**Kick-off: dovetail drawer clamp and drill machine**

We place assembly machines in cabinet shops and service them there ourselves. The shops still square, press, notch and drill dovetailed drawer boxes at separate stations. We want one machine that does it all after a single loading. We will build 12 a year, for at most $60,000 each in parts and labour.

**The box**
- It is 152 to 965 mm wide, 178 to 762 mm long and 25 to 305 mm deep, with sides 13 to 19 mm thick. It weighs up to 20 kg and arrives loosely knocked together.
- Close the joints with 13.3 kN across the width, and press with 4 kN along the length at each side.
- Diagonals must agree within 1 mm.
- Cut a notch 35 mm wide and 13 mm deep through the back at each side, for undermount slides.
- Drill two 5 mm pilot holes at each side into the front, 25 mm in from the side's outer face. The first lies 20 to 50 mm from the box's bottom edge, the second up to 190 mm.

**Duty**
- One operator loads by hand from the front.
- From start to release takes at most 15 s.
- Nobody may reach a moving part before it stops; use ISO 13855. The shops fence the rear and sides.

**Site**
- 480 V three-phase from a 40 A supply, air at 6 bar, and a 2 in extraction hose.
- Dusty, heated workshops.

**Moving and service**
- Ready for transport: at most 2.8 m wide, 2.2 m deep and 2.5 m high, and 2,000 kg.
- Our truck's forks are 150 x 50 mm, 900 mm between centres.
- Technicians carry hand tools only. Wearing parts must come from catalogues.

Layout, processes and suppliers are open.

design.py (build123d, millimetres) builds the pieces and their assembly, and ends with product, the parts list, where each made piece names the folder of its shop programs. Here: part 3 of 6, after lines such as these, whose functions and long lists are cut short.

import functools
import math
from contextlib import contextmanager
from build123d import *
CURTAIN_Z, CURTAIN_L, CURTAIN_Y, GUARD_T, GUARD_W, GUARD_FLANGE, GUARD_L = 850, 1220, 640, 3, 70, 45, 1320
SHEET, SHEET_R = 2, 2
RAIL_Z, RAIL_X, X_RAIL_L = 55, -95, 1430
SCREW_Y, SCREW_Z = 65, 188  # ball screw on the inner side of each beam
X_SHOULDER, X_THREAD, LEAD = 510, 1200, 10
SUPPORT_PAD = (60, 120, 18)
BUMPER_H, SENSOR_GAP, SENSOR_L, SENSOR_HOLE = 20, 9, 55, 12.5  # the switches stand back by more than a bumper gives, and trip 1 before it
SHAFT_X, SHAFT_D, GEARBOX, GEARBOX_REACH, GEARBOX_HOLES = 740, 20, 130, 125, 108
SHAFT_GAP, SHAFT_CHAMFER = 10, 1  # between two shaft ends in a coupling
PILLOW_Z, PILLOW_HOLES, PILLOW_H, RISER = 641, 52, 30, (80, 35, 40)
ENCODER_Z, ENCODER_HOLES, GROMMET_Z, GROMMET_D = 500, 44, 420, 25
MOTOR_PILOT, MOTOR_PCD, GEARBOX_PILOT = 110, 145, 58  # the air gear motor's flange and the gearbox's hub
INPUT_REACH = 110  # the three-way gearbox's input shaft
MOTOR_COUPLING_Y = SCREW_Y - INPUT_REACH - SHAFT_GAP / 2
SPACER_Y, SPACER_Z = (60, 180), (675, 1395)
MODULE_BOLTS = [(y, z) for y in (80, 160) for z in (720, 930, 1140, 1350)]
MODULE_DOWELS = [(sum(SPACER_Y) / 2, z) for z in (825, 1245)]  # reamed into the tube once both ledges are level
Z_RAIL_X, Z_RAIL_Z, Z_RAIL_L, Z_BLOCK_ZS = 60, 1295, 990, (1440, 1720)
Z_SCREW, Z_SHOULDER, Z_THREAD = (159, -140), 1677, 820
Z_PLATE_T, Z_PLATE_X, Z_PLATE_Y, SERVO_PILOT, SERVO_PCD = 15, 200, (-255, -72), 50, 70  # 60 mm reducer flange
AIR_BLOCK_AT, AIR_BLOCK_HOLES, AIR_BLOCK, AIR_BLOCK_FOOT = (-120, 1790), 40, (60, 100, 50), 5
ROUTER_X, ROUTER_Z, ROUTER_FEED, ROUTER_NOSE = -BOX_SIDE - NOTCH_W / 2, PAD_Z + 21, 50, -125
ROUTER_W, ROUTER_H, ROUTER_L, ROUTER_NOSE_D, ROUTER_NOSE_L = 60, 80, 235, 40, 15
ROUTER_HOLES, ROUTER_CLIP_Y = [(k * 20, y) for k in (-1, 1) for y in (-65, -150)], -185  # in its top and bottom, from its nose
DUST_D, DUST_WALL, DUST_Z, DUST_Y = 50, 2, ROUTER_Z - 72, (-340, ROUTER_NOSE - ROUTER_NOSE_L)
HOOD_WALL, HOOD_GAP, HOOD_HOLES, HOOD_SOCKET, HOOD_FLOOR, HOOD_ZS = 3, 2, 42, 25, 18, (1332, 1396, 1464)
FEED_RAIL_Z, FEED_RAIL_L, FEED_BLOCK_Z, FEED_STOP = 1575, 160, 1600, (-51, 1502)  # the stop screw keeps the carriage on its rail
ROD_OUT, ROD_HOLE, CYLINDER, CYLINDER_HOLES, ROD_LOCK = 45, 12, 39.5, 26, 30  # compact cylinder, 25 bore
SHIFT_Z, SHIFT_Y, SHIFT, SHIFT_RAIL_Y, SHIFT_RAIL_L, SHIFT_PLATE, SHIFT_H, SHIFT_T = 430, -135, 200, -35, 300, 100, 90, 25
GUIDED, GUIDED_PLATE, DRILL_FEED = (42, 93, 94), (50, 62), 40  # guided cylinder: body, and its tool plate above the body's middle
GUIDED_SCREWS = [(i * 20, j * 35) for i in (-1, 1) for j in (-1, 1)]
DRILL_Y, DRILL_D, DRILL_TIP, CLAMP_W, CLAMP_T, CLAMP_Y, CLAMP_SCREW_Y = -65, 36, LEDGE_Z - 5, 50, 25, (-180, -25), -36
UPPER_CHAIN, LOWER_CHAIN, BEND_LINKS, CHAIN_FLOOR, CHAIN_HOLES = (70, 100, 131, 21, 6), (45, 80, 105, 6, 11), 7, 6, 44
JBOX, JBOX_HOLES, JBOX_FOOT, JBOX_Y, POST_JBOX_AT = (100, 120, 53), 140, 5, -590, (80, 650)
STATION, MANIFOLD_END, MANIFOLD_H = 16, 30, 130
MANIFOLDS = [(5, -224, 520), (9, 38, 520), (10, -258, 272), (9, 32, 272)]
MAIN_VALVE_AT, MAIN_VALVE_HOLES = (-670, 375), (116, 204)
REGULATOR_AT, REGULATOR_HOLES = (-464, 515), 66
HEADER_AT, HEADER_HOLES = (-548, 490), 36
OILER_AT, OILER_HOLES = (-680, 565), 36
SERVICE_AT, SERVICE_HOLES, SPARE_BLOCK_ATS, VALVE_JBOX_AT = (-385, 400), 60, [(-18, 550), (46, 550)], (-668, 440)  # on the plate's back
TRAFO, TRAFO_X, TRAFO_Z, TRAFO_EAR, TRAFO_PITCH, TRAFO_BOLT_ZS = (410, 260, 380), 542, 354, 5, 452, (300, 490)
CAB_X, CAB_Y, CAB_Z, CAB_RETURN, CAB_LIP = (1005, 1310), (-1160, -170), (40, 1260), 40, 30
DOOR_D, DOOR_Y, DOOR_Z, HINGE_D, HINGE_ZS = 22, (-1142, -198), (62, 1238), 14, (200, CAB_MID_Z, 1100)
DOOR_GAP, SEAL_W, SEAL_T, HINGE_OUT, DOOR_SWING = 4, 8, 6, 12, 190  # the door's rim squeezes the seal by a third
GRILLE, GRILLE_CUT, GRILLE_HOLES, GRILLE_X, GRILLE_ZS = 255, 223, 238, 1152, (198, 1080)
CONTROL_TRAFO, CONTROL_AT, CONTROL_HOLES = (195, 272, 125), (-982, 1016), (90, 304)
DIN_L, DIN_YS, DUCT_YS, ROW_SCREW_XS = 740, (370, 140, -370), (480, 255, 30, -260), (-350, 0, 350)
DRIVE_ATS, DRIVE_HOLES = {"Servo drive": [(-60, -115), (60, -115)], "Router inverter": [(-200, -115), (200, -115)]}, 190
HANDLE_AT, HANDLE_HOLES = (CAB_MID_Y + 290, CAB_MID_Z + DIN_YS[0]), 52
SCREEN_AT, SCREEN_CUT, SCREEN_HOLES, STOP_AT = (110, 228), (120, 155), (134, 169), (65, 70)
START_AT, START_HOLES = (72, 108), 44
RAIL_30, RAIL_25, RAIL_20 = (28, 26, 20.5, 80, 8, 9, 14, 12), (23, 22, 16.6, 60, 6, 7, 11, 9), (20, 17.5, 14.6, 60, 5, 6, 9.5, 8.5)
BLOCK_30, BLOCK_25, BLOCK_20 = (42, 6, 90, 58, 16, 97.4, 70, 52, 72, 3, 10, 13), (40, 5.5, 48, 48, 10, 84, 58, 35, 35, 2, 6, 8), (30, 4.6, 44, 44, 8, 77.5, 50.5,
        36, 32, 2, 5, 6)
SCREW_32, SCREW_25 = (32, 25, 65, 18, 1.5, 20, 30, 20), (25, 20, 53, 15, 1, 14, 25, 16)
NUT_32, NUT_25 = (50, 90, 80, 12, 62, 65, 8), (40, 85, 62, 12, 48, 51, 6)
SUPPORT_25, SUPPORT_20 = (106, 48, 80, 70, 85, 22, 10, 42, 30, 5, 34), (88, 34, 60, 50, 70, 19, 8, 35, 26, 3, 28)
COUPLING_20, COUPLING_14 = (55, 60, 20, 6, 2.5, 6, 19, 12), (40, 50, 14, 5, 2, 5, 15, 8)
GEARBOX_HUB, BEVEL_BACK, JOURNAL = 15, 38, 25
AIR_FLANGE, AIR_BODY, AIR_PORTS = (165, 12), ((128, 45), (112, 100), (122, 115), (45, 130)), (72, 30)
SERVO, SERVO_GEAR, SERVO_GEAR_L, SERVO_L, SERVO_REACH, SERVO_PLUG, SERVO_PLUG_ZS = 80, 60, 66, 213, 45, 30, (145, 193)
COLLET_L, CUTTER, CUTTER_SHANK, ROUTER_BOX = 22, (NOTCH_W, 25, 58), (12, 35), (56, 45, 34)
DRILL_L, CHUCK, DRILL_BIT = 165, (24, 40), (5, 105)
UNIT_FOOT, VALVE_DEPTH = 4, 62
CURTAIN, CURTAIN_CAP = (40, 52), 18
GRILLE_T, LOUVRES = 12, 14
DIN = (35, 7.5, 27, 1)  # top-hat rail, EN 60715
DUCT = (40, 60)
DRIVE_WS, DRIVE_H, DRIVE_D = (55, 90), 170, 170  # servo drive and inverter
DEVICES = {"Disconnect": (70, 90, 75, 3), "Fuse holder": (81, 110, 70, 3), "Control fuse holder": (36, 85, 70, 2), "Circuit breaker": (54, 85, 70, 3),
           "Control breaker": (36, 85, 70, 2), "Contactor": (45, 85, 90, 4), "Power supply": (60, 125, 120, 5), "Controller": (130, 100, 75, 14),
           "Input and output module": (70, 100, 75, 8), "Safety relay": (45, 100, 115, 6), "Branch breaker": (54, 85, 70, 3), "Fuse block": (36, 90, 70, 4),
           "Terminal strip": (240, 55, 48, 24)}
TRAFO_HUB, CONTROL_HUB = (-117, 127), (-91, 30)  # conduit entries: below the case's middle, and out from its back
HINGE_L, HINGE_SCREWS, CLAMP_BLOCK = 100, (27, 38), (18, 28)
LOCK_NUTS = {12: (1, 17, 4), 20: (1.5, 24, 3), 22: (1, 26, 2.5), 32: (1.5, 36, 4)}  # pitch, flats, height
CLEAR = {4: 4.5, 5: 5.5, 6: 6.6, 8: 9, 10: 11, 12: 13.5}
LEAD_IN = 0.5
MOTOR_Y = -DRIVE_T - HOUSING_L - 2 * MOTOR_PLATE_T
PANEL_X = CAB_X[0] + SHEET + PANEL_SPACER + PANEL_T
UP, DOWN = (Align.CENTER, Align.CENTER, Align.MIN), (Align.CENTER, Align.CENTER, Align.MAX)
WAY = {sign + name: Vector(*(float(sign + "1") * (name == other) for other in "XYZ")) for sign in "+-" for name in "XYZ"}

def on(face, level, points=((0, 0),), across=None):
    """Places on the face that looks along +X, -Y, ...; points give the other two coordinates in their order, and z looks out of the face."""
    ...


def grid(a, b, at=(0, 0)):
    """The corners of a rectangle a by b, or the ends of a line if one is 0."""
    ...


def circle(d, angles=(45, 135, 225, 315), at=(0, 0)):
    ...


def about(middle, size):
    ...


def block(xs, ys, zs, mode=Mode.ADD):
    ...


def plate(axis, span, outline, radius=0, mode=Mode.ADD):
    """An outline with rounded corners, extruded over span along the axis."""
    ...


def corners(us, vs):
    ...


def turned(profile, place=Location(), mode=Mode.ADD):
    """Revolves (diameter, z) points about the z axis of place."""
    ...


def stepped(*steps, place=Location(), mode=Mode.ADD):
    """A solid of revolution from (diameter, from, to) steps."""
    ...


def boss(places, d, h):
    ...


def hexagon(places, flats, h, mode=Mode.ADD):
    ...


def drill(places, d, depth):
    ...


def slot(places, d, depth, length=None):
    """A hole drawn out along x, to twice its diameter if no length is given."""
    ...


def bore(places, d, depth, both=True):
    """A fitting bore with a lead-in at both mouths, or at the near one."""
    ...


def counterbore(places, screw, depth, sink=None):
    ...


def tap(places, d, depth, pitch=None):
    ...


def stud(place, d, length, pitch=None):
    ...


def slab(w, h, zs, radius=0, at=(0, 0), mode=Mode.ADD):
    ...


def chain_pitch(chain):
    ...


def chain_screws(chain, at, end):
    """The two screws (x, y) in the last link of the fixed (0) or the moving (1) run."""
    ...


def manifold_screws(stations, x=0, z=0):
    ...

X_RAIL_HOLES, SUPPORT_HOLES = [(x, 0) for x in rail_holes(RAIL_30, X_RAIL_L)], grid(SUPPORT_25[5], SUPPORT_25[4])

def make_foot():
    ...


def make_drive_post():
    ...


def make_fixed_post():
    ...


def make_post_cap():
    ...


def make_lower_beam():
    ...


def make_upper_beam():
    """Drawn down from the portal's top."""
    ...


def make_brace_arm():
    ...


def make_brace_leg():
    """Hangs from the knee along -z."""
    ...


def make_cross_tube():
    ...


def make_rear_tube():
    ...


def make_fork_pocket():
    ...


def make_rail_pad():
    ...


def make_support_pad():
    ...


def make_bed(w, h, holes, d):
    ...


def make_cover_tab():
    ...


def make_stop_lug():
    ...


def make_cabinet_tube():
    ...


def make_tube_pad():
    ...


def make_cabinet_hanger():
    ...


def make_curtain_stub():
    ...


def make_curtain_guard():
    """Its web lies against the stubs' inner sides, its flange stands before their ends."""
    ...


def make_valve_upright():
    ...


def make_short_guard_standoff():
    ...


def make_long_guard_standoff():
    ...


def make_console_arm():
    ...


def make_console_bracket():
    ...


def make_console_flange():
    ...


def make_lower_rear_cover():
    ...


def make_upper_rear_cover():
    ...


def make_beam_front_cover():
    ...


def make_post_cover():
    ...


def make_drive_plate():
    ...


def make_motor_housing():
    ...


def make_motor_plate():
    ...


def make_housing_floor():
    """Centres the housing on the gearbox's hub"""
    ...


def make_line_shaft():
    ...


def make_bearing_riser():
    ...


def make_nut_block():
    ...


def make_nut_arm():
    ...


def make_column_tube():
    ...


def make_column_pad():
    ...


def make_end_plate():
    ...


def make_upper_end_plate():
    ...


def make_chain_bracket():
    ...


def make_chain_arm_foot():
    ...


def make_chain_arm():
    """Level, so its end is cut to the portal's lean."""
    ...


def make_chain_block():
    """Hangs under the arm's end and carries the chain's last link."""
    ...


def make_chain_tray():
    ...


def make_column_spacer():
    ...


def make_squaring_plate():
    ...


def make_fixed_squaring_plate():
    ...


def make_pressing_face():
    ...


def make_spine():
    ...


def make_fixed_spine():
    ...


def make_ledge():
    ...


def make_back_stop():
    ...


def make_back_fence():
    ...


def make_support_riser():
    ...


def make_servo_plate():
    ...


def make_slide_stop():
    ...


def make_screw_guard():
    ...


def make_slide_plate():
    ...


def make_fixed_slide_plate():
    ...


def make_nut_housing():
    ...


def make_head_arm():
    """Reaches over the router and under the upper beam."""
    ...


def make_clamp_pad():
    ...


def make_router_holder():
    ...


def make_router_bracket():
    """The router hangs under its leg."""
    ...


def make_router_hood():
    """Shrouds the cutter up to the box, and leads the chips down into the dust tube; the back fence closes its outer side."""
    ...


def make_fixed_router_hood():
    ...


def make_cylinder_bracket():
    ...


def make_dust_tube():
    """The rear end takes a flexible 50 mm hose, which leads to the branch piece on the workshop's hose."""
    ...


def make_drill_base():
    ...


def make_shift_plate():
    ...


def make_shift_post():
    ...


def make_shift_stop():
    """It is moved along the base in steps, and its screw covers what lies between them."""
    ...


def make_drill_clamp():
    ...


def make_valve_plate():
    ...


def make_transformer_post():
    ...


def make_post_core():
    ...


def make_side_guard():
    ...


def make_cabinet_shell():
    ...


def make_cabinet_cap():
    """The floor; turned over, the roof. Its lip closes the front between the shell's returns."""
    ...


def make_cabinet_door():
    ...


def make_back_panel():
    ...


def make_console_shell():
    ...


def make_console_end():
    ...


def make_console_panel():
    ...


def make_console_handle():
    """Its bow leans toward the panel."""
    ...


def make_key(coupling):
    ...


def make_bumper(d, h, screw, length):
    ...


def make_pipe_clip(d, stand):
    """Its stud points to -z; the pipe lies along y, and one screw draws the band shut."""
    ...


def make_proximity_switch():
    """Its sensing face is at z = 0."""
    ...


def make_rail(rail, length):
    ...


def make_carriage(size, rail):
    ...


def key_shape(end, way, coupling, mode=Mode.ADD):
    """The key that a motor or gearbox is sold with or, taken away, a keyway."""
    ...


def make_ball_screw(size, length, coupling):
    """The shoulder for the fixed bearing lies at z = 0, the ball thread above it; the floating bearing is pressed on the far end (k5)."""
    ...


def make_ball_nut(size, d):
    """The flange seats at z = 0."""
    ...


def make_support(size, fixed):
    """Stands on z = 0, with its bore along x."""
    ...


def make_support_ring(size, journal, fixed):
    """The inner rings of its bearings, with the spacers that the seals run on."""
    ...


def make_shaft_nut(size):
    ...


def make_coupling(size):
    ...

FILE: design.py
def make_pillow_block():
    """Tapped base on z = 0, bore along x."""
    w, _, length = RISER
    with BuildPart() as housing:
        slab(length - 6, w - 8, (0, PILLOW_H - 6), 4)
        stepped((58, -14, 14), place=on("+X", 0, [(0, PILLOW_H)])[0])
        stepped((30.1, -20, -6.03), (36.1, -6.03, 6.03), (30.1, 6.03, 20), place=on("+X", 0, [(0, PILLOW_H)])[0], mode=Mode.SUBTRACT)
        tap(on("-Z", 0, grid(0, PILLOW_HOLES)), 10, 13)
    return housing.part


def make_shaft_hub():
    """The inner ring of a bearing insert or the hollow shaft of the encoder, with a collar for one set screw."""
    with BuildPart() as hub:
        stepped((30, -14, -6), (36, -6, 6), (30, 6, 26))
        bore([Pos(0, 0, 26)], SHAFT_D, 40)
        tap(on("+X", 15, [(0, 20)]), 6, 6)
    return hub.part


def make_encoder():
    """Its torque arm reaches along -x to the drive plate."""
    with BuildPart() as case:
        Cylinder(29, 28)
        block((-SCREW_Y, -20), about(0, 24), about(0, 12))
        block((-SCREW_Y, 12 - SCREW_Y), about(0, ENCODER_HOLES + 14), about(0, 16))
        boss(on("+Y", 26), 12, 16)
        stepped((30.1, -20, -6.03), (36.1, -6.03, 6.03), (30.1, 6.03, 20), mode=Mode.SUBTRACT)
        tap(on("-X", -SCREW_Y, grid(ENCODER_HOLES, 0)), 5, 12)
    return case.part


# ---------------------------------------------------------------- gearboxes and motors
def make_gearbox_case(faces):
    half = GEARBOX / 2
    with BuildPart() as case:
        Box(GEARBOX, GEARBOX, GEARBOX)
        chamfer(case.edges(), 3)
        for face in faces:
            mouth = on(face, float(face[0] + "1") * half)
            boss(mouth, GEARBOX_PILOT, GEARBOX_HUB)
            drill([mouth[0] * Pos(0, 0, GEARBOX_HUB)], JOURNAL + 0.1, half)
        Box(*[2 * BEVEL_BACK + 0.1] * 3, mode=Mode.SUBTRACT)
        tap(on("-Y", -half, grid(GEARBOX_HOLES, GEARBOX_HOLES)) + on("+Y", half, grid(GEARBOX_HOLES, GEARBOX_HOLES)), 10, 20)
    return case.part


def make_bevel_shaft(reach):
    mouth = GEARBOX / 2 + GEARBOX_HUB + 0.05
    with BuildPart() as shaft:
        turned([(0, 22), (42, 22), (2 * BEVEL_BACK - 2, BEVEL_BACK), (JOURNAL, BEVEL_BACK), (JOURNAL, mouth), (32, mouth), (32, mouth + 3), (SHAFT_D, mouth + 3),
                (SHAFT_D, reach - LEAD_IN), (SHAFT_D - 2 * LEAD_IN, reach), (0, reach)])
        key_shape(reach, -1, COUPLING_20)
    return shaft.part


# A gear motor's flange lies at z = 0 and its shaft points along +z.
AIR_ROTOR, AIR_OUTPUT = ((60, -95, -45), (14, -45, 20)), ((70, 21, 40), (JOURNAL, 40, 85))
SERVO_ROTOR, SERVO_OUTPUT = ((40, -160, -80), (10, -80, -41)), ((40, -40, -15), (17, -15, 6))


def cavity(*steps):
    """Room for parts that turn."""
    for d, a, b in steps:
        stepped((d + 0.1, a - 0.03, b + 0.03), mode=Mode.SUBTRACT)


def make_rotor(steps):
    with BuildPart() as rotor:
        stepped(*steps)
    return rotor.part


def make_output_shaft(steps, reach, coupling):
    with BuildPart() as shaft:
        stepped(*steps, (coupling[2], steps[-1][2], reach))
        chamfer(shaft.edges().filter_by(GeomType.CIRCLE).sort_by(Axis.Z)[-1], LEAD_IN)
        key_shape(reach, -1, coupling)
    return shaft.part


def make_air_motor():
    (flange, t), ends = AIR_FLANGE, [AIR_FLANGE[1]] + [z for _, z in AIR_BODY]
    with BuildPart() as case:
        stepped(*[(d, -z, -start) for (d, z), start in zip(AIR_BODY, ends)][::-1], (flange, -t, 0), (MOTOR_PILOT, 0, 3), (100, 3, 84))
        fillet([e for e in case.edges().filter_by(GeomType.CIRCLE) if (round(2 * e.radius), -round(e.arc_center.Z)) in AIR_BODY], 4)
        drill(on("+Z", 0, circle(MOTOR_PCD)), CLEAR[8], t)
        for place in on("-Z", -AIR_BODY[2][1], circle(100, range(30, 360, 60))):  # heads of the end plate's screws
            boss([place], 9, 4)
        ports = on("+X", 0, grid(2 * AIR_PORTS[1], 0, (0, -AIR_PORTS[0])))
        boss([p * Pos(0, 0, 35) for p in ports], 28, 35)
        drill([p * Pos(0, 0, 70) for p in ports], 17, 14)
        cavity(*AIR_ROTOR, *AIR_OUTPUT, (14, 19, 22))
    return case.part


def make_servo_reducer():
    with BuildPart() as case:
        slab(SERVO_GEAR, SERVO_GEAR, (-12, 0), 5)
        stepped((SERVO_GEAR - 4, 14 - SERVO_GEAR_L, -12), (SERVO_PILOT, -12, 3))
        slab(SERVO, SERVO, (-SERVO_GEAR_L, 14 - SERVO_GEAR_L), 5)
        tap(on("+Z", 0, circle(SERVO_PCD)), 5, 12)
        cavity(*SERVO_ROTOR, *SERVO_OUTPUT, (10, -42, -39))
    return case.part


def make_servo_motor():
    """Stator, brake and encoder cap, with the angled plugs of their two cables on the -y side."""
    with BuildPart() as case:
        slab(SERVO, SERVO, (-SERVO_GEAR_L - 8, -SERVO_GEAR_L), 5)
        slab(SERVO - 2, SERVO - 2, (38 - SERVO_L, -SERVO_GEAR_L - 8), 12)
        slab(SERVO, SERVO, (-SERVO_L, 38 - SERVO_L), 6)
        boss(on("-Z", -SERVO_L, grid(SERVO - 16, SERVO - 16)), 6, 3)
        for z in SERVO_PLUG_ZS:
            plate("Y", (1 - SERVO / 2, -SERVO / 2 - SERVO_PLUG), corners(about(0, SERVO_PLUG), about(-z, SERVO_PLUG)), 4)
        cavity(*SERVO_ROTOR)
    return case.part


# ---------------------------------------------------------------- cylinders, routers and drills
def cylinder_ports(stroke, lock):
    """From the front face: the two flow controls, and the port of the rod lock if it has one."""
    return [lock + 6, lock + 33 + stroke] + [lock / 2] * bool(lock)


def make_cylinder_body(stroke, lock):
    """Its front face lies at z = 0; lock is the length of a rod lock behind it."""
    length = lock + 39 + stroke
    with BuildPart() as body:
        slab(CYLINDER, CYLINDER, (-length, -lock), 4)
        if lock:
            slab(CYLINDER + 4, CYLINDER + 4, (-lock, 0), 4)
        with Locations(*[(k * CYLINDER / 2, 0, -(length + lock) / 2) for k in (-1, 1)]):
            Box(6, 5.2, length - lock - 24, mode=Mode.SUBTRACT)  # grooves of the magnetic switches
        boss(on("+Y", CYLINDER / 2, [(0, -z) for z in cylinder_ports(stroke, lock)]), 10, 16)
        drill([Pos()], 10.1, lock + 12)
        stepped((25.1, 5.97 - length, -lock - 12), mode=Mode.SUBTRACT)
        tap(on("+Z", 0, grid(CYLINDER_HOLES, CYLINDER_HOLES)), 5, 11)
    return body.part


def make_cylinder_rod(stroke, lock):
    """Its thread begins far enough back for a jam nut."""
    piston, shoulder = -lock - 12.03 - stroke, ROD_OUT - 10
    with BuildPart() as rod:
        stepped((25, -lock - 33 - stroke, piston), (10, piston, shoulder))
        with Locations(*[(k * 9.5, 0, shoulder - 4) for k in (-1, 1)]):
            Box(10, 10, 6, mode=Mode.SUBTRACT)  # flats for a spanner
        stud(on("-Z", shoulder)[0], 8, 23)
    return rod.part


GUIDE_RODS = [(0, y) for y in (-34, 0, 34)]


def make_guided_body():
    w, h, length = GUIDED
    with BuildPart() as body:
        slab(w, h, about(0, length), 3)
        drill(on("+Z", length / 2, GUIDE_RODS), 12.1, length - 4)
        stepped((25.1, 4 - length / 2, 24 - length / 2 + DRILL_FEED), mode=Mode.SUBTRACT)
        counterbore(on("-X", -w / 2, GUIDED_SCREWS), 6, w)
        boss(on("-X", -w / 2, grid(0, 56)), 10, 12)  # flow controls
    return body.part


def make_guided_plate():
    w, h, length = GUIDED
    with BuildPart() as tool_plate:
        slab(w - 4, h - 2, GUIDED_PLATE, 3)
        boss(on("-Z", GUIDED_PLATE[0], GUIDE_RODS), 12, GUIDED_PLATE[0] + length / 2 - 4)
        stepped((25, 4 - length / 2, 24 - length / 2))
        tap(on("+Z", GUIDED_PLATE[1], grid(0, 40)), 6, GUIDED_PLATE[1] - GUIDED_PLATE[0])
    return tool_plate.part


ROUTER_ROTOR, DRILL_ROTOR = ((40, -160, -70), (20, -70, 1)), ((24, -130, -60), (14, -60, 5))


def make_router_body():
    """Its nose ends at z = 0, and y is up."""
    with BuildPart() as body:
        slab(ROUTER_W, ROUTER_H, (-ROUTER_L, -ROUTER_NOSE_L), 4)
        stepped((ROUTER_NOSE_D, -ROUTER_NOSE_L, 0))
        for z in (-35, 30 - ROUTER_L):  # seams of the bearing shield and the fan cover
            with BuildSketch(Plane.XY.offset(z), mode=Mode.PRIVATE) as seam:
                Rectangle(ROUTER_W, ROUTER_H)
                RectangleRounded(ROUTER_W - 2, ROUTER_H - 2, 3, mode=Mode.SUBTRACT)
            extrude(seam.sketch, 1, mode=Mode.SUBTRACT)
        with BuildSketch(Plane.XY.offset(-ROUTER_L), mode=Mode.PRIVATE) as vents:
            with PolarLocations(17, 8):
                SlotOverall(16, 6)
        extrude(vents.sketch, 8, mode=Mode.SUBTRACT)
        boss(on("-Z", -ROUTER_L, grid(ROUTER_W - 14, ROUTER_H - 14)), 6, 2)
        tap(on("+Y", ROUTER_H / 2, ROUTER_HOLES) + on("-Y", -ROUTER_H / 2, [(0, ROUTER_CLIP_Y)]), 6, 12)
        tap(on("+Z", -ROUTER_NOSE_L, grid(HOOD_HOLES, HOOD_HOLES)), 4, 10)
        cavity(*ROUTER_ROTOR)
    return body.part


ROUTER_PLUG, ROUTER_AIR_X = (0, (ROUTER_H + ROUTER_BOX[1]) / 2, -ROUTER_L - 40), 18


def make_router_terminal_box():
    """On the router's rear end, with its plug, and inlet and outlet of the sealing air."""
    (w, h, length), top = ROUTER_BOX, ROUTER_H / 2
    with BuildPart() as box:
        plate("Y", (top, top + h), corners(about(0, w), (-ROUTER_L, length - ROUTER_L)), 4)
        turned([(0, 0), (28, 0), (28, 22), (16, 40), (0, 40)], on("-Z", -ROUTER_L, [ROUTER_PLUG[:2]])[0])
        boss(on("+Y", top + h, grid(2 * ROUTER_AIR_X, 0, (0, length / 2 - ROUTER_L))), 10, 6)
    return box.part


def make_router_spindle():
    """With an ER20 collet and its nut."""
    with BuildPart() as spindle:
        stepped(*ROUTER_ROTOR, (34, 1, 12))
        hexagon([Pos(0, 0, 12)], 29, COLLET_L - 12)
        drill([Pos(0, 0, COLLET_L)], *CUTTER_SHANK)
    return spindle.part


def make_router_cutter():
    d, flute, tip = CUTTER
    with BuildPart() as cutter:
        stepped((CUTTER_SHANK[0], COLLET_L - CUTTER_SHANK[1], tip - flute), (d, tip - flute, tip))
        for k in (-1, 1):  # two straight flutes behind their cutting edges
            plate("Z", (tip - flute, tip), [(3 * k, 0), (d * k, 0), (d * k, d * k), (3 * k, 8 * k)], mode=Mode.SUBTRACT)
    return cutter.part


def make_drill_body():
    with BuildPart() as body:
        stepped((16, -DRILL_L - 12, -DRILL_L), (DRILL_D, -DRILL_L, 0))
        chamfer(body.edges().filter_by(GeomType.CIRCLE).filter_by(lambda e: e.radius > 10), 1.5)
        cavity(*DRILL_ROTOR)
    return body.part


def make_drill_spindle():
    d, length = CHUCK
    with BuildPart() as spindle:
        stepped(*DRILL_ROTOR)
        turned([(0, 5), (d, 5), (d, length - 3), (d - 6, length), (0, length)])
        drill([Pos(0, 0, length)], 10, 25)
        tap(on("+X", d / 2, [(0, length - 14)]), 5, d / 2 - 4)
    return spindle.part


def make_drill_bit():
    d, tip = DRILL_BIT
    with BuildPart() as bit:
        turned([(0, CHUCK[1] - 25), (10, CHUCK[1] - 25), (10, CHUCK[1] + 1), (d, CHUCK[1] + 4), (d, tip - 1.5), (0, tip)])
        block((4, 6), (-5, 5), (CHUCK[1] - 25, CHUCK[1] - 6), Mode.SUBTRACT)  # flat for the set screw
        for k in (-1, 1):
            block((k, k * d), (0, k * d), (tip - 45, tip), Mode.SUBTRACT)
    return bit.part


# ---------------------------------------------------------------- cable chains
def make_cable_chain(chain, hangs):
    """About the centre of its bend; both runs point along +x. If it hangs, its moving end is screwed to what lies above it."""
    h, w, radius, fixed, moving = chain
    pitch, cheek = chain_pitch(chain), 8
    pins = ([(k * pitch, -radius) for k in range(fixed, 0, -1)] + circle(2 * radius, [270 - 180 * k / BEND_LINKS for k in range(BEND_LINKS + 1)])
            + [(k * pitch, radius) for k in range(1, moving + 1)])
    links = [Location(((a[0] + b[0]) / 2, (a[1] + b[1]) / 2), math.degrees(math.atan2(b[1] - a[1], b[0] - a[0]))) for a, b in zip(pins, pins[1:])]
    with BuildPart() as links_in_place:
        with BuildSketch(Plane.XZ, mode=Mode.PRIVATE) as side:
            with Locations(*links):
                RectangleRounded(pitch - 2, h, 4)
            with Locations(*pins[1:-1]):
                Circle(0.42 * h)
                Circle(0.12 * h, mode=Mode.SUBTRACT)
        with BuildSketch(Plane.XZ, mode=Mode.PRIVATE) as bars:
            with Locations(*[link * Pos(0, k * (h - CHAIN_FLOOR) / 2) for link in links[1:-1] for k in (-1, 1)]):
                Rectangle(0.45 * pitch, CHAIN_FLOOR)
            with Locations(links[0] * Pos(0, (h - CHAIN_FLOOR) / 2), links[-1] * Pos(0, (1 if hangs else -1) * (h - CHAIN_FLOOR) / 2)):
                Rectangle(pitch - 12, CHAIN_FLOOR)
        extrude(bars.sketch, w / 2 - cheek, both=True)
        for y in (w / 2, cheek - w / 2):
            extrude(Pos(0, y, 0) * side.sketch, cheek, dir=WAY["-Y"])
        drill(on("+Z", CHAIN_FLOOR - radius - h / 2, chain_screws(chain, (0, 0), 0)), CLEAR[6], CHAIN_FLOOR)
        drill(on("+Z", radius + h / 2, chain_screws(chain, (0, 0), 1)), CLEAR[6], h)
    return links_in_place.part


# ---------------------------------------------------------------- air units; each stands on z = 0, with y up
def unit_foot(w, h, holes, at=(0, 0), t=UNIT_FOOT):
    slab(w, h, (0, t), 3, at)
    drill(on("+Z", t, holes), CLEAR[5], t)


def station_xs(stations):
    return [(k - (stations - 1) / 2) * STATION for k in range(stations)]


PORT_ZS, SUPPLY_Z, SUPPLY_OUT, TWIN_OUT = (22, 10), 16, 14, 24


def supply_x(stations):
    return (stations * STATION + MANIFOLD_END) / 2 - 8


def twin_x(stations):
    return station_xs(stations)[0] + STATION / 2


def make_manifold(stations):
    inside, half = stations * STATION, MANIFOLD_H / 2
    w = inside + MANIFOLD_END
    with BuildPart() as manifold:
        unit_foot(w + 26, MANIFOLD_H - 16, manifold_screws(stations))
        slab(w, MANIFOLD_H, (0, 30), 2)
        for k in (-1, 1):
            slab(MANIFOLD_END / 2 - 1, MANIFOLD_H - 8, (30, VALVE_DEPTH - 8), 2, (k * (w / 2 - MANIFOLD_END / 4), 0))
        slab(44, 72, (0, 50), 4, (-w / 2 - 21, 0))  # fieldbus node
        boss(on("-Y", -36, [(-w / 2 - 26, 28)]), 18, 22)
        with Locations(*[(x, 3 - half, 30) for x in station_xs(stations)]):
            for y, length, deep in ((0, 24, 26), (24, 30, 32), (55, 28, 32)):  # end cap, spool body and pilot of each valve
                with Locations((0, y, 0)):
                    Box(STATION - 1.5, length, deep, align=(Align.CENTER, Align.MIN, Align.MIN))
        boss(on("-Y", -half, [(x, z) for x in station_xs(stations) for z in PORT_ZS]), 10, 9)  # push-in fittings for 6 mm tube
        boss(on("-Y", 2 - half, grid(2 * supply_x(stations), 0, (0, SUPPLY_Z))), 16, 2 + SUPPLY_OUT)  # supply for 10 mm tube; one is plugged
        if stations > 5:  # a dual-flow fitting joins the first two stations for a drill's 10 mm tube
            block(about(twin_x(stations), 2 * STATION - 4), (-half - 10, -half), (4, 28))
            boss(on("-Y", -half, [(twin_x(stations), SUPPLY_Z)]), 16, TWIN_OUT)
    return manifold.part

def make_valve_coils(stations):
    with BuildPart() as coils:
        slab(stations * STATION - 1.5, 36, (30, 36), at=(0, 41))
        with Locations(*[(x, 41, 36) for x in station_xs(stations)]):
            Box(STATION - 3, 36, VALVE_DEPTH - 34, align=UP)
    return coils.part


MAIN_VALVES = ((-18, -160, 38, 112), (26, -78, 62, 100))  # the 5/3 and the creep valve: x, lower end, upper end, depth


def make_main_valves():
    w, h = MAIN_VALVE_HOLES
    with BuildPart() as valves:
        unit_foot(w + 16, h + 26, grid(w, h))
        slab(w + 14, h - 22, (0, 48), 3)
        slab(w - 20, h + 24, (0, 56), 3)
        for x, low, top, deep in MAIN_VALVES:
            slab(40, top - low - 60, (56, deep), 3, (x, (low + top + 60) / 2))
            boss(on("+Z", deep, grid(24, 50, (x, top - 45))), 6, 2)
        x, low, _, deep = MAIN_VALVES[1]
        slab(34, 60, (60, deep - 6), 6, (x, low + 30))  # the creep valve's spring cap
        boss(on("-X", -w / 2 - 7, [(30, 28), (-50, 28)]) + on("+X", w / 2 + 7, [(30, 28), (-30, 28)]), 26, 34)  # hose tails to the motor, and two silencers
    return valves.part


def make_main_coil():
    with BuildPart() as coil:
        slab(38, 46, (-44, 0), 4, (0, 23))
        slab(26, 26, (0, 6), 3, (0, 23))
    return coil.part


def make_return_coil():
    """The second coil of the 5/3 valve, at its lower end."""
    x, low, _, deep = MAIN_VALVES[0]
    with BuildPart() as coil:
        slab(34, 60, (60, deep - 6), 6, (x, low + 30))
        boss(on("+Z", deep - 6, [(x, low + 20)]), 12, 3)  # override
    return coil.part


def make_regulator():
    with BuildPart() as regulator:
        unit_foot(REGULATOR_HOLES + 16, 24, grid(REGULATOR_HOLES, 0))
        slab(52, 52, (0, 62), 6)
        stepped((52, 26, 48), (46, 48, 60), (36, 60, 66), (44, 66, 102), place=on("+Y", 0, [(0, 35)])[0])
        boss(on("-X", -26, [(16, 35)]) + on("+X", 26, [(16, 35)]), 20, 14)
        tap([Pos(0, 0, 62)], 10, 8, 1)
    return regulator.part


def make_gauge():
    with BuildPart() as gauge:
        Cylinder(25, 24, align=UP)
        drill([Pos(0, 0, 24)], 45, 3)
        plate("Z", (21, 22), [(-6, -9), (-4, -10), (10, 15)])  # the hand
        with PolarLocations(19, 7, -45, 315):
            Box(4, 1, 22, align=UP)
        stud(Pos(), 10, 7, 1)
    return gauge.part


def make_air_header():
    """Brass tees below the regulator: they feed the main valves and the four manifolds; the spare end is plugged."""
    with BuildPart() as header:
        unit_foot(24, HEADER_HOLES + 16, grid(0, HEADER_HOLES))
        slab(44, 20, (0, 42), 3, (7, 0))
        stepped((22, -140, 42), place=on("+Y", 0, [(25, 35)])[0])
        for y, xs in ((41, (25, 44)), (-45, (-40, 25)), (-85, (-8, 89))):
            stepped((18, *xs), place=on("+X", 0, [(y, 35)])[0])
            hexagon(on("+Y", y - 15, [(25, 35)]), 27, 30)
        for x, low in ((89, -110), (-8, -140)):
            stepped((22, low, -72), place=on("+Y", 0, [(x, 35)])[0])
    return header.part


OILER_Z = 49


def make_oil_injector():
    """Three metering pumps under the reservoir; they oil the air motor and the drills."""
    with BuildPart() as pumps:
        unit_foot(36, 160, grid(0, OILER_HOLES), (0, 50))
        for y in (66, 92, 118):
            slab(44, 22, (UNIT_FOOT, 70), 2, (-6, y))
            stepped((14, -34, 50), place=on("+X", 0, [(y, OILER_Z)])[0])
        stepped((18, 60, 170), place=on("+Y", 0, [(-6, OILER_Z)])[0])
    return pumps.part


def make_oil_reservoir():
    with BuildPart() as bowl:
        turned([(0, 0), (56, 0), (72, 10), (72, 86), (0, 86)])
    return bowl.part


def make_reservoir_lid():
    with BuildPart() as lid:
        stepped((80, 0, 18), (30, 18, 30))
        chamfer(lid.edges().filter_by(GeomType.CIRCLE).group_by(Axis.Z)[1].sort_by(SortBy.RADIUS)[-1], 4)
    return lid.part


def make_air_block():
    """Joins four tubes at its top to four at its front; it stands above its foot."""
    w, h, deep = AIR_BLOCK
    with BuildPart() as ports:
        unit_foot(w, 50, grid(AIR_BLOCK_HOLES, 0), (0, 15), AIR_BLOCK_FOOT)
        slab(w, h, (0, deep), 3, (0, 20 + h / 2))
        boss(on("+Y", 20 + h, AIR_BLOCK_PORTS) + on("+Z", deep, AIR_BLOCK_OUTLETS), 12, 12)  # push-in fittings
    return ports.part


AIR_BLOCK_PORTS, AIR_BLOCK_OUTLETS = grid(30, 24, (0, AIR_BLOCK[2] / 2)), grid(30, 50, (0, 20 + AIR_BLOCK[1] / 2))


def make_service_unit():
    with BuildPart() as unit:
        unit_foot(SERVICE_HOLES + 16, 100, grid(SERVICE_HOLES, 0, (0, 0)), (0, 38))
        slab(170, 56, (0, 66), 4, (0, 48))
        for x, low, top in ((55, -70, 110), (0, -20, 76), (-55, -40, 125)):  # as the air flows: filter and regulator, lock-out, double dump valve
            stepped((44, low if x else 30, top), place=on("+Y", 0, [(x * 1.15, 38)])[0])
    return unit.part


# ---------------------------------------------------------------- electrics; each stands on z = 0, with y up
def make_transformer():
    w, deep, h = TRAFO
    holes = [(k * TRAFO_PITCH / 2, z - TRAFO_Z) for k in (-1, 1) for z in TRAFO_BOLT_ZS]
    with BuildPart() as case:
        slab(w, h, (0, deep), 3)
        slab(TRAFO_PITCH + 36, TRAFO_BOLT_ZS[1] - TRAFO_BOLT_ZS[0] + 40, (0, TRAFO_EAR), 6, (0, sum(TRAFO_BOLT_ZS) / 2 - TRAFO_Z))
        block(about(0, w + 4), (h / 2 - 12, h / 2), (TRAFO_EAR, deep + 2))  # the lid's rim
        for k in (-1, 1):  # lifting eyes
            plate("X", (k * w / 2, k * (w / 2 + 6)), corners((h / 2 - 70, h / 2 - 14), (60, 120)), 12)
            drill(on("+X", k * (w / 2 + 3) + 3, [(h / 2 - 38, 90)]), 24, 6)
        drill(on("+Z", TRAFO_EAR, holes), CLEAR[8], TRAFO_EAR)
        hexagon(on("+X", w / 2, [TRAFO_HUB]), 42, 30)  # conduit hub
    return case.part


def make_control_transformer():
    w, h, deep = CONTROL_TRAFO
    with BuildPart() as case:
        slab(w, h, (0, deep), 3)
        slab(CONTROL_HOLES[0] + 40, CONTROL_HOLES[1] + 26, (0, UNIT_FOOT), 5)
        slab(w + 3, h + 3, (deep - 10, deep), 3)
        drill(on("+Z", UNIT_FOOT, grid(*CONTROL_HOLES)), CLEAR[8], UNIT_FOOT)
        boss(on("+X", w / 2, [(CONTROL_HUB[0] - 5, 77)]), 9, 3)  # the cover's screw
        tap(on("+X", w / 2, [CONTROL_HUB]), 20, 14, 1.5)
    return case.part


def make_gland(d):
    flats = LOCK_NUTS[d][1]
    with BuildPart() as gland:
        stud(Pos(), d, 9, LOCK_NUTS[d][0])
        hexagon([Pos()], flats, 5)
        stepped((d, 5, 9))
        hexagon([Pos(0, 0, 9)], flats, 11)
        turned([(0, 20), (flats - 1, 20), (0.7 * d, 27), (0, 27)])
        drill([Pos(0, 0, 27)], 0.65 * d, 36)
    return gland.part


def elbow_reach(d):
    return d + 6


def make_elbow(d):
    """Liquid-tight conduit elbow; it turns toward -y."""
    flats, reach = LOCK_NUTS[d][1], elbow_reach(d)
    with BuildPart() as elbow:
        stud(Pos(), d, 9, LOCK_NUTS[d][0])
        hexagon([Pos()], flats, 5)
        stepped((d + 2, 5, reach))
        with Locations((0, 0, reach)):
            Sphere(d / 2 + 3)
        stepped((d + 2, 0, reach), place=on("-Y", 0, [(0, reach)])[0])
        hexagon(on("-Y", -0.7 * reach, [(0, reach)]), flats + 4, 0.6 * d)
        drill([Pos(0, 0, reach + 0.3 * d)], 0.7 * d, 2 * reach)
        drill(on("-Y", -2 * reach, [(0, reach)]), 0.65 * d, 2 * reach)
    return elbow.part


def make_grille(fan):
    inner = GRILLE - 44
    with BuildPart() as grille:
        slab(GRILLE, GRILLE, (0, GRILLE_T), 10)
        chamfer(grille.edges().group_by(Axis.Z)[-1], 2)
        slab(GRILLE_CUT - 1, GRILLE_CUT - 1, (-30, 0), 4)
        for k in range(LOUVRES):  # slots slope down and out, to the filter mat
            y = (k - LOUVRES / 2) * inner / LOUVRES
            plate("X", about(0, inner - 14), [(y, GRILLE_T), (y + 8, GRILLE_T), (y + 14, -4), (y + 6, -4)], mode=Mode.SUBTRACT)
        slab(inner - 14, inner, (-30, -3), mode=Mode.SUBTRACT)
        if fan:
            slab(GRILLE_CUT - 1, GRILLE_CUT - 1, (-34, -30), 4)
            stepped((170, -90, -34))
            turned(corners((60, 160), (-90, -30)), mode=Mode.SUBTRACT)
            with Locations((0, 0, -60)):
                with PolarLocations(55, 5):
                    Box(56, 44, 3, rotation=(35, 0, 0))  # blades
        holes = on("+Z", GRILLE_T, grid(GRILLE_HOLES, GRILLE_HOLES))
        drill(holes, CLEAR[4], GRILLE_T)
        drill(holes, 8.5, GRILLE_T - 4)
    return grille.part


JBOX_GLANDS, JBOX_GLAND_L = on("-X", -JBOX[0] / 2, [(y, 25) for y in (-36, 0, 36)]) + on("+Y", JBOX[1] / 2, grid(42, 0, (0, 25))), 18


def make_junction_box():
    """With a gland for each cable."""
    w, h, deep = JBOX
    with BuildPart() as box:
        unit_foot(w - 20, JBOX_HOLES + 18, grid(0, JBOX_HOLES), t=JBOX_FOOT)
        slab(w, h, (0, deep - 6), 6)
        slab(w + 3, h + 3, (deep - 6, deep), 7)
        boss(on("+Z", deep, grid(w - 16, h - 16)), 7, 1.5)
        boss(on("-Y", -h / 2, grid(42, 0, (0, 25))), 28, 1)  # knock-outs
        hexagon(JBOX_GLANDS, 20, JBOX_GLAND_L)
    return box.part


def make_light_curtain():
    w, deep = CURTAIN
    with BuildPart() as bar:
        slab(w - 10, CURTAIN_L + 90, (0, UNIT_FOOT), 3)
        slot(on("+Z", UNIT_FOOT, grid(0, CURTAIN_L + 70), "+Y"), CLEAR[5], UNIT_FOOT)
        slab(w, CURTAIN_L - 2 * CURTAIN_CAP, (0, deep))
        slab(w - 3, CURTAIN_L, (0, deep - 2), 5)  # end caps
        slab(w - 16, CURTAIN_L - 3 * CURTAIN_CAP, (deep - 1, deep), mode=Mode.SUBTRACT)  # window
    return bar.part


def make_hinge_half(pin):
    """The lower half carries the pin; z = 0 is where the halves meet."""
    half = HINGE_L / 2
    with BuildPart() as barrel:
        if pin:
            turned([(0, -half), (6, -half), (HINGE_D, 7 - half), (HINGE_D, 0), (8, 0), (8, 20), (0, 20)])
            block((-HINGE_OUT, -5), about(0, 6), (7 - half, 0))
            tap(on("-X", -HINGE_OUT, [(0, -z) for z in HINGE_SCREWS]), 4, 8)
        else:
            turned([(8.1, 0), (HINGE_D, 0), (HINGE_D, half - 7), (6, half), (0, half), (0, 22), (8.1, 22)])
            block(about(0, 6), (5, HINGE_D / 2), (0, half - 7))
            tap(on("+Y", HINGE_D / 2, [(0, z) for z in HINGE_SCREWS]), 4, 8)
    return barrel.part


def make_door_seal():
    """Drawn free; the door's rim presses on its middle."""
    with BuildPart() as seal:
        for out, mode in (((SEAL_W - SHEET) / 2, Mode.ADD), (-(SEAL_W + SHEET) / 2, Mode.SUBTRACT)):
            plate("X", (0, SEAL_T), corners((DOOR_Y[0] - out, DOOR_Y[1] + out), (DOOR_Z[0] - out, DOOR_Z[1] + out)), mode=mode)
    return seal.part


def make_door_clamp():
    """Its lip reaches along -x over the door, with a ramp on each side to draw it in; with its screw eased it turns aside."""
    w, h = CLAMP_BLOCK
    with BuildPart() as clamp:
        Cylinder(w / 2, h, align=UP)
        plate("X", (-w / 2 - 14, 0), [(-1.5, DOOR_D), (1.5, DOOR_D), (8.5, DOOR_D + 3), (8.5, h), (-8.5, h), (-8.5, DOOR_D + 3)])
        drill([Pos(0, 0, h)], CLEAR[5], h)
    return clamp.part


def make_disconnect_handle():
    with BuildPart() as handle:
        slab(64, HANDLE_HOLES + 14, (0, UNIT_FOOT), 6)
        stepped((22, -16, 0), (40, 0, 16))
        slab(64, 14, (16, 36), 5)
        slab(9, 9, (-16, 0), mode=Mode.SUBTRACT)
        drill(on("+Z", UNIT_FOOT, grid(0, HANDLE_HOLES)), CLEAR[4], UNIT_FOOT)
    return handle.part


def make_din_rail():
    w, h, foot, t = DIN
    half = [(foot / 2, 0), (foot / 2, h - t), (w / 2, h - t), (w / 2, h), (foot / 2 - t, h), (foot / 2 - t, t)]
    with BuildPart() as rail:
        plate("X", about(0, DIN_L), half + [(-y, z) for y, z in reversed(half)])
        slot(on("+Z", t, [(x, 0) for x in ROW_SCREW_XS]), CLEAR[5], t)
    return rail.part


def make_duct():
    w, h = DUCT
    with BuildPart() as duct:
        slab(DIN_L, w, (0, h))
        slab(DIN_L, w - 4, (2, h), mode=Mode.SUBTRACT)
        with Locations((0, 0, 12)):
            with GridLocations(40, 1, DIN_L // 40, 1):
                Box(14, w, h, align=UP, mode=Mode.SUBTRACT)
        slot(on("+Z", 2, [(x, 0) for x in ROW_SCREW_XS]), CLEAR[5], 2)
    return duct.part


def make_device(name):
    """Clips over a top-hat rail that stands on z = 0."""
    (w, h, deep, poles), (rail, top, _, t) = DEVICES[name], DIN
    with BuildPart() as device:
        slab(w, h, (2, deep - 15))
        slab(w, h - 36, (deep - 15, deep))
        slab(w, rail, (top - t, top), mode=Mode.SUBTRACT)
        slab(w, rail - 1.2, (0, top - t), mode=Mode.SUBTRACT)
        slab(w, 2, (0, 22), at=(0, -rail / 2 - 2.5), mode=Mode.SUBTRACT)  # frees the latch
        drill(on("+Z", deep - 15, [((k - (poles - 1) / 2) * w / poles, j * (h / 2 - 9)) for k in range(poles) for j in (-1, 1)]), 5, 6)
        if name == "Disconnect":
            slab(8, 8, (deep, CAB_X[1] + DOOR_D - 4 - PANEL_X))
    return device.part


def make_drive(w):
    h, deep = DRIVE_H, DRIVE_D
    with BuildPart() as drive:
        unit_foot(w, DRIVE_HOLES + 18, grid(0, DRIVE_HOLES))
        slab(w, h, (0, deep), 2)
        with Locations((w / 2, 0, UNIT_FOOT + 10)):
            with GridLocations(1, 14, 1, 11):
                Box(24, 8, deep - 50, align=UP, mode=Mode.SUBTRACT)  # fins
        for y, length in ((-45, 60), (15, 30), (55, 30)):  # sockets for power and motor, encoder, and controller
            slab(14, length, (deep, deep + 12), at=(-10, y))
    return drive.part


def make_touch_screen():
    (w, h), (cut_w, cut_h) = SCREEN_HOLES, SCREEN_CUT
    with BuildPart() as screen:
        slab(w + 12, h + 12, (0, UNIT_FOOT), 5)
        slab(cut_w - 1, cut_h - 1, (-36, 0), 3)
        slab(cut_w - 16, cut_h - 16, (UNIT_FOOT - 1, UNIT_FOOT), mode=Mode.SUBTRACT)
        drill(on("+Z", UNIT_FOOT, grid(w, h)), CLEAR[4], UNIT_FOOT)
    return screen.part


def make_stop_collar():
    with BuildPart() as collar:
        stepped((60, 0, 2), (29.5, 2, 11))
        stud(Pos(), 22, 13, 1)
        slab(14, 14, (-47, -13))  # two contact blocks
        drill([Pos(0, 0, 11)], 18.2, 12)
    return collar.part


def make_stop_head():
    with BuildPart() as head:
        stepped((18, 4, 20), (40, 20, 39))
        fillet(head.edges().group_by(Axis.Z)[-1], 8)
    return head.part


def make_reset_button():
    with BuildPart() as button:
        stepped((29.5, 0, 11), (22, 11, 13))
        stud(Pos(), 22, 13, 1)
        slab(14, 14, (-47, -13))  # two contact blocks
    return button.part


def make_start_button():
    with BuildPart() as button:
        with BuildSketch():
            SlotOverall(START_HOLES + 16, 36)
        extrude(amount=UNIT_FOOT)
        stepped((22, -32, 0), (32, 0, 12), (35, 12, 20))
        fillet(button.edges().group_by(Axis.Z)[-1], 4)
        drill(on("+Z", UNIT_FOOT, grid(START_HOLES, 0)), CLEAR[4], UNIT_FOOT)
    return button.part


# ---------------------------------------------------------------- list of pieces
STEEL, DC01, ALUMINIUM = "mild steel S235", "steel DC01", "aluminium 6061-T6"
GREY, CABINET_GREY, PALE_BLUE, BLACK_PAINT = "#86898b paint", "#8e959e paint", "#aab4cc paint", "#1b1b1d paint"
BLACKENED, BLACK_ALUMINIUM, BLACK, WHITE, YELLOW = "blackened steel", "black anodised", "black plastic", "#e6e0dc plastic", "#e8c820 plastic"
PIECES = {}  # name: its function and sizes, the axis across which it is symmetric (None if it is drawn as the other hand), and its entry in the product


def made(material, finish, *makers, sym="Y"):
    for maker in makers:
        folder = maker.__name__.removeprefix("make_")
        PIECES[folder.replace("_", " ").capitalize()] = (maker, (), sym, {"folder": folder, "material": material, "finish": finish})


def bought(name, sold_as, material, finish, grams, maker, *sizes, sym="Y"):
    PIECES[name] = (maker, sizes, sym, {"bought": sold_as, "material": material, "finish": finish, "grams": grams})


def standard(name, sold_as, finish, maker, *sizes):
    PIECES[name] = (maker, sizes, "Y", {"bought": sold_as, "finish": finish})


made(STEEL, GREY, make_foot, make_drive_post, make_fixed_post, make_post_cap, make_lower_beam, make_upper_beam, make_brace_arm, make_brace_leg, make_cross_tube,
     make_rear_tube,
     make_fork_pocket, make_rail_pad, make_support_pad, make_cabinet_tube, make_tube_pad, make_cabinet_hanger, make_curtain_stub, make_valve_upright,
     make_short_guard_standoff,
     make_long_guard_standoff, make_console_arm, make_console_bracket, make_console_flange, make_drive_plate, make_motor_housing, make_housing_floor, make_column_tube,
     make_end_plate, make_chain_arm_foot, make_chain_arm, make_chain_tray)
made(STEEL, GREY, make_stop_lug, make_cover_tab, make_column_pad, sym="X")
made(STEEL, GREY, make_curtain_guard, sym="Z")
made(STEEL, GREY, make_upper_end_plate, sym=None)
made(DC01, GREY, make_lower_rear_cover, make_upper_rear_cover, make_beam_front_cover, make_post_cover)
made(DC01, GREY, make_screw_guard, sym="Z")
made(DC01, CABINET_GREY, make_cabinet_shell, make_cabinet_cap, make_cabinet_door)
made("galvanised steel DX51D", "zinc steel", make_back_panel)
made(DC01, PALE_BLUE, make_console_shell, make_console_end, make_side_guard)
made(DC01, "#5a5d62 paint", make_console_panel)
made("aluminium 6061-T4", "aluminium", make_console_handle)
made(ALUMINIUM, BLACK_ALUMINIUM, make_chain_block)
made(ALUMINIUM, "aluminium", make_bearing_riser, make_support_riser, make_shift_post)
made(ALUMINIUM, "aluminium", make_nut_housing, sym="X")
made("aluminium 5052-H32", "aluminium", make_valve_plate)
made(STEEL, BLACK_PAINT, make_motor_plate, make_transformer_post, make_chain_bracket, make_spine)
made("steel C45", "bright steel", make_line_shaft)
made(STEEL, BLACKENED, make_nut_block, make_squaring_plate, make_slide_plate, make_clamp_pad, make_back_fence, make_shift_stop)
made(STEEL, BLACKENED, make_fixed_squaring_plate, make_fixed_slide_plate, sym=None)
made(STEEL, BLACK_PAINT, make_fixed_spine, sym=None)
made(STEEL, BLACKENED, make_nut_arm, make_column_spacer, make_back_stop, make_slide_stop, make_head_arm, make_drill_base, make_post_core, make_router_bracket, sym="X")
made(STEEL, BLACKENED, make_ledge, make_servo_plate, sym="Z")
made(ALUMINIUM, BLACK_ALUMINIUM, make_router_holder, make_cylinder_bracket, make_dust_tube, make_drill_clamp, sym="X")
made(ALUMINIUM, BLACK_ALUMINIUM, make_shift_plate, sym="Z")
made("HDPE", BLACK, make_pressing_face, sym="Z")
made("PA12", BLACK, make_router_hood, make_fixed_router_hood, sym=None)

SPACER_AT = (sum(SPACER_Y) / 2, sum(SPACER_Z) / 2)
SPACER_HOLES = [(y - SPACER_AT[0], z - SPACER_AT[1]) for y, z in MODULE_BOLTS + MODULE_DOWELS]
for label, grams, *sizes in (("Rail", 180, X_RAIL_L, RAIL_30[0] + 4, X_RAIL_HOLES, CLEAR[8]), ("Support", 28, *SUPPORT_PAD[:2], SUPPORT_HOLES, CLEAR[10]),
                             ("Column", 345, SPACER_Y[1] - SPACER_Y[0], SPACER_Z[1] - SPACER_Z[0], SPACER_HOLES, CLEAR[10])):
    bought(f"{label} bed", f"steel-filled epoxy grout, {grams} g", "resin", "#55585c plastic", grams, make_bed, *sizes)

for label, rail, carriage, length, rating, masses in (("X", RAIL_30, BLOCK_30, X_RAIL_L, "30, flanged, {} long, 38.7 kN", (6390, 1090)),
                                                      ("Z", RAIL_25, BLOCK_25, Z_RAIL_L, "25, {} long, 26.5 kN", (3180, 510)),
                                                      ("Feed", RAIL_20, BLOCK_20, FEED_RAIL_L, "20, {} long, 17.8 kN", (350, 300)),
                                                      ("Shift", RAIL_20, BLOCK_20, SHIFT_RAIL_L, "20, {} long, 17.8 kN", (660, 300))):
    bought(f"{label} rail", "profile rail and carriage " + rating.format(length), "bearing steel", "ground steel", masses[0], make_rail, rail, length)
    bought(f"{label} carriage", "profile rail and carriage " + rating.format(length), "bearing steel", "ground steel", masses[1], make_carriage, carriage, rail)
for label, screw, nut, length, support, coupling, rating, masses in (("X", SCREW_32, NUT_32, X_THREAD, SUPPORT_25, COUPLING_20, 47.1,
        (7400, 935, 2100, 250, 1400, 130, 70, 290, 5.8)),
                                                                     ("Z", SCREW_25, NUT_25, Z_THREAD, SUPPORT_20, COUPLING_14, 29,
                                                                             (3050, 560, 1100, 130, 720, 80, 35, 140, 2.9))):
    screw_set = f"ball screw and nut {screw[0]} x {LEAD}, thread {length} long, {rating} kN"
    fixed = f"bearing support unit BK{screw[1]}, paired angular contact bearings"
    floating = f"bearing support unit BF{screw[1]}, floating ball bearing"
    bought(f"{label} ball screw", screw_set, "bearing steel", "bright steel", masses[0], make_ball_screw, screw, length, coupling)
    bought(f"{label} ball nut", screw_set, "bearing steel", "grey steel", masses[1], make_ball_nut, nut, screw[0])
    bought(f"{label} fixed support", fixed, "steel", BLACKENED, masses[2], make_support, support, True)
    bought(f"{label} fixed bearing rings", fixed, "bearing steel", "ground steel", masses[3], make_support_ring, support, screw[1], True)
    bought(f"{label} floating support", floating, "steel", BLACKENED, masses[4], make_support, support, False)
    bought(f"{label} floating bearing ring", floating, "bearing steel", "ground steel", masses[5], make_support_ring, support, screw[1], False)
    bought(f"{label} shaft nut", f"precision lock nut M{screw[1]}x{screw[4]}", "steel", BLACKENED, masses[6], make_shaft_nut, screw)
    bought(f"{label} coupling", f"jaw coupling {coupling[0]} x {coupling[1]}, keyed bores {coupling[2]}, {40 if coupling is COUPLING_20 else 15} N m", "aluminium", "aluminium", masses[7], make_coupling, coupling)
    bought(f"{label} key", f"parallel key DIN6885 A {coupling[3]} x {coupling[3]} x {coupling[2] + 2}", "steel", "bright steel", masses[8], make_key, coupling)

# An Oldham coupling takes the offset between each mitre gearbox and its screw; the phase coupling turns one screw against the other, to set the column parallel.
bought("Screw coupling", "Oldham coupling 55 x 60, keyed bores 20, 40 N m, for 2 mm of offset", "aluminium", "aluminium", 310, make_coupling, COUPLING_20)
bought("Phase coupling", "phase-adjusting coupling 55 x 60, keyed bores 20, 40 N m, with locked worm", "steel", BLACKENED, 850, make_coupling, COUPLING_20)

MITRE, THREE_WAY = "mitre gearbox 1:1, 130 cube, 100 N m", "three-way bevel gearbox 1:1, 130 cube, counter-rotating outputs, 100 N m"
bought("Mitre gearbox", MITRE, "cast iron", "#4a4f55 paint", 10500, make_gearbox_case, ("-X", "+Z"))
bought("Mitre gear shaft", MITRE, "steel", "bright steel", 900, make_bevel_shaft, GEARBOX_REACH)
bought("Three-way gearbox", THREE_WAY, "cast iron", "#4a4f55 paint", 10800, make_gearbox_case, ("-Y", "+Z", "-Z"))
bought("Three-way output shaft", THREE_WAY, "steel", "bright steel", 900, make_bevel_shaft, GEARBOX_REACH)
bought("Three-way input shaft", THREE_WAY, "steel", "bright steel", 860, make_bevel_shaft, INPUT_REACH)
AIR_MOTOR = "reversible vane air motor 1.3 kW, 4.1 N m at 3000 rpm, 6.3 N m starting, with planetary reducer 5:1, flange 165, spigot 110, keyed shaft 20"
bought("Air motor", AIR_MOTOR, "cast iron", "#b9bcc4 paint", 12000, make_air_motor)
bought("Air motor rotor", AIR_MOTOR, "steel", "bright steel", 1150, make_rotor, AIR_ROTOR)
bought("Air motor output shaft", AIR_MOTOR, "steel", "bright steel", 830, make_output_shaft, AIR_OUTPUT, MOTOR_COUPLING_Y - SHAFT_GAP / 2 - MOTOR_Y, COUPLING_20)
SERVO_MOTOR = "servo motor 750 W 230 V 4.4 A, 2.39 N m at 3000 rpm, 5000 rpm top, with 24 V brake 2.5 N m, absolute encoder and planetary reducer 4:1"
bought("Servo motor", SERVO_MOTOR, "aluminium", BLACK_PAINT, 2400, make_servo_motor, sym="X")
bought("Servo reducer", SERVO_MOTOR, "aluminium", "#77797d paint", 750, make_servo_reducer)
bought("Servo rotor", SERVO_MOTOR, "steel", "bright steel", 810, make_rotor, SERVO_ROTOR)
bought("Servo output shaft", SERVO_MOTOR, "steel", "bright steel", 330, make_output_shaft, SERVO_OUTPUT, SERVO_REACH, COUPLING_14)
PILLOW, ENCODER = "tapped-base pillow block UCPA204, 20 bore", "hollow-shaft encoder 58, 20 bore, 1024 pulses, 24 V"
bought("Pillow block", PILLOW, "cast iron", "#2f4f7a paint", 420, make_pillow_block)
bought("Pillow block ring", PILLOW, "bearing steel", "ground steel", 130, make_shaft_hub)
bought("Encoder", ENCODER, "aluminium", "aluminium", 230, make_encoder)
bought("Encoder hub", ENCODER, "stainless steel", "stainless steel", 120, make_shaft_hub)
# The feed's rod lock holds the router up while the air is dumped.
for label, stroke, lock, controls, masses in (("Feed", ROUTER_FEED, ROD_LOCK, "spring-applied rod lock 250 N, flow controls", (400, 150)),
                                              ("Shift", SHIFT, 0, "flow controls", (600, 225))):
    cylinder = f"compact air cylinder 25 x {stroke}, extended rod M8, with {controls} and magnetic switches"
    bought(f"{label} cylinder", cylinder, "aluminium", "#3a3b3e paint", masses[0], make_cylinder_body, stroke, lock, sym="X")
    bought(f"{label} cylinder rod", cylinder, "stainless steel", "stainless steel", masses[1], make_cylinder_rod, stroke, lock)
GUIDED_CYLINDER = f"guided air cylinder 25 x {DRILL_FEED}, with flow controls and magnetic switches"
ROUTER = "air-cooled spindle motor 60 x 80, 1.5 kW 220 V 6.2 A, 0.8 N m at 18000 rpm, with ER20 collet"
AIR_DRILL = "air drill motor 300 W, 3000 rpm, with chuck"
bought("Guided cylinder", GUIDED_CYLINDER, "aluminium", "aluminium", 850, make_guided_body)
bought("Guided cylinder plate", GUIDED_CYLINDER, "steel", "bright steel", 560, make_guided_plate, sym="X")
bought("Router motor", ROUTER, "aluminium", "#23272b paint", 3100, make_router_body, sym="X")
bought("Router terminal box", ROUTER, "PA6", WHITE, 140, make_router_terminal_box, sym="X")
bought("Router spindle", ROUTER, "steel", "bright steel", 1150, make_router_spindle)
bought("Router cutter", "straight router cutter 35 x 25, shank 12, two carbide edges, 18000 rpm", "tool steel", "bright steel", 160, make_router_cutter)
bought("Air drill", AIR_DRILL, "aluminium", "aluminium", 520, make_drill_body)
bought("Drill spindle", AIR_DRILL, "steel", BLACKENED, 430, make_drill_spindle)
bought("Drill bit", "boring bit 5 x 90, shank 10 with flat", "tool steel", "bright steel", 24, make_drill_bit)
bought("Tube clip", f"pipe clamp clip {DUST_D}, stud M6", "steel", BLACKENED, 80, make_pipe_clip, DUST_D, ROUTER_Z - ROUTER_H / 2 - DUST_Z)
bought("Conduit clip", "pipe clamp clip 32, stud M6", "steel", "zinc steel", 70, make_pipe_clip, 32, elbow_reach(32))
bought("X bumper", "urethane bumper 30 x 20, stud M8", "TPU", "black rubber", 30, make_bumper, 30, BUMPER_H, 8, 16)
bought("Z bumper", "urethane bumper 30 x 20, stud M6", "TPU", "black rubber", 26, make_bumper, 30, BUMPER_H, 6, 12)
bought("Post bumper", "rubber bumper 45 x 8, stud M5", "rubber", "black rubber", 20, make_bumper, 45, 8, 5, 8)
bought("Proximity switch", "inductive proximity switch M12x1, 24 V PNP, non-flush, 10 mm", "brass", "nickel", 30, make_proximity_switch)
bought("Upper cable chain", "cable chain 70 x 100, radius 131, 34 links with end brackets", "PA6-GF30", BLACK, 4800, make_cable_chain, UPPER_CHAIN, False)
bought("Lower cable chain", "cable chain 45 x 80, radius 105, 24 links with end brackets", "PA6-GF30", BLACK, 1700, make_cable_chain, LOWER_CHAIN, True)
for count in sorted({m[0] for m in MANIFOLDS}):
    manifold = f"valve manifold, {count} stations 5/2, 24 V 1 W coils, fieldbus with loop-through"
    bought(f"Manifold of {count}", manifold, "aluminium", "#ddd4d0 paint", 500 + 190 * count, make_manifold, count)
    bought(f"Valve coils of {count}", manifold, "PBT", "#2b5470 plastic", 30 * count, make_valve_coils, count)
MAIN = "manifold G1/2 with closed-centre valve 5/3 with spool switches and creep valve 5/2, three 24 V 2 W coils"
REGULATOR = "pressure regulator G1/2, 0 to 10 bar, with gauge"
OILER = "injection lubricator, three outlets, 0.3 litre"
bought("Main valves", MAIN, "aluminium", "#ddd4d0 paint", 4600, make_main_valves)
bought("Main valve coil", MAIN, "PBT", "#2a2a2c plastic", 140, make_main_coil)
bought("Return coil", MAIN, "PBT", "#ddd4d0 plastic", 140, make_return_coil)
bought("Regulator", REGULATOR, "aluminium", "#ddd9d8 paint", 620, make_regulator)
bought("Gauge", REGULATOR, "steel", WHITE, 80, make_gauge)
bought("Air header", "brass pipe header G1/2 with tees and hose tails", "brass", "#6b6038 paint", 1100, make_air_header)
bought("Oil injector", OILER, "brass", "#6e6a58 paint", 1300, make_oil_injector)
bought("Oil reservoir", OILER, "PC", "#d9dbd2 plastic", 330, make_oil_reservoir)
bought("Reservoir lid", OILER, "PA6", BLACK, 60, make_reservoir_lid)
bought("Air block", "air distribution block, four lines, with push-in fittings 6 and plugs", "aluminium", "#77756c paint", 620, make_air_block)
bought("Air service unit", "filter regulator G3/4 with lock-out and 24 V soft-start double dump valve with spool switches, category 4", "aluminium", "#c9c9c6 paint",
       2300, make_service_unit)
bought("Transformer", "encapsulated transformer 480 V to 208/120 V, three phase, 9 kVA", "steel", "#7f8891 paint", 82000, make_transformer)
bought("Control transformer", "encapsulated transformer 480 V to 120 V, 1.5 kVA", "steel", "#8f9399 paint", 16000, make_control_transformer)
for size in (20, 32):
    bought(f"Gland M{size}", f"cable gland M{size}x1.5", "PA6", "#b9babc plastic", size, make_gland, size)
    bought(f"Conduit elbow M{size}", f"liquid-tight conduit elbow M{size}x1.5", "zinc", "zinc steel", 6 * size, make_elbow, size)
bought("Black gland M20", "cable gland M20x1.5, black", "PA6", BLACK, 20, make_gland, 20)
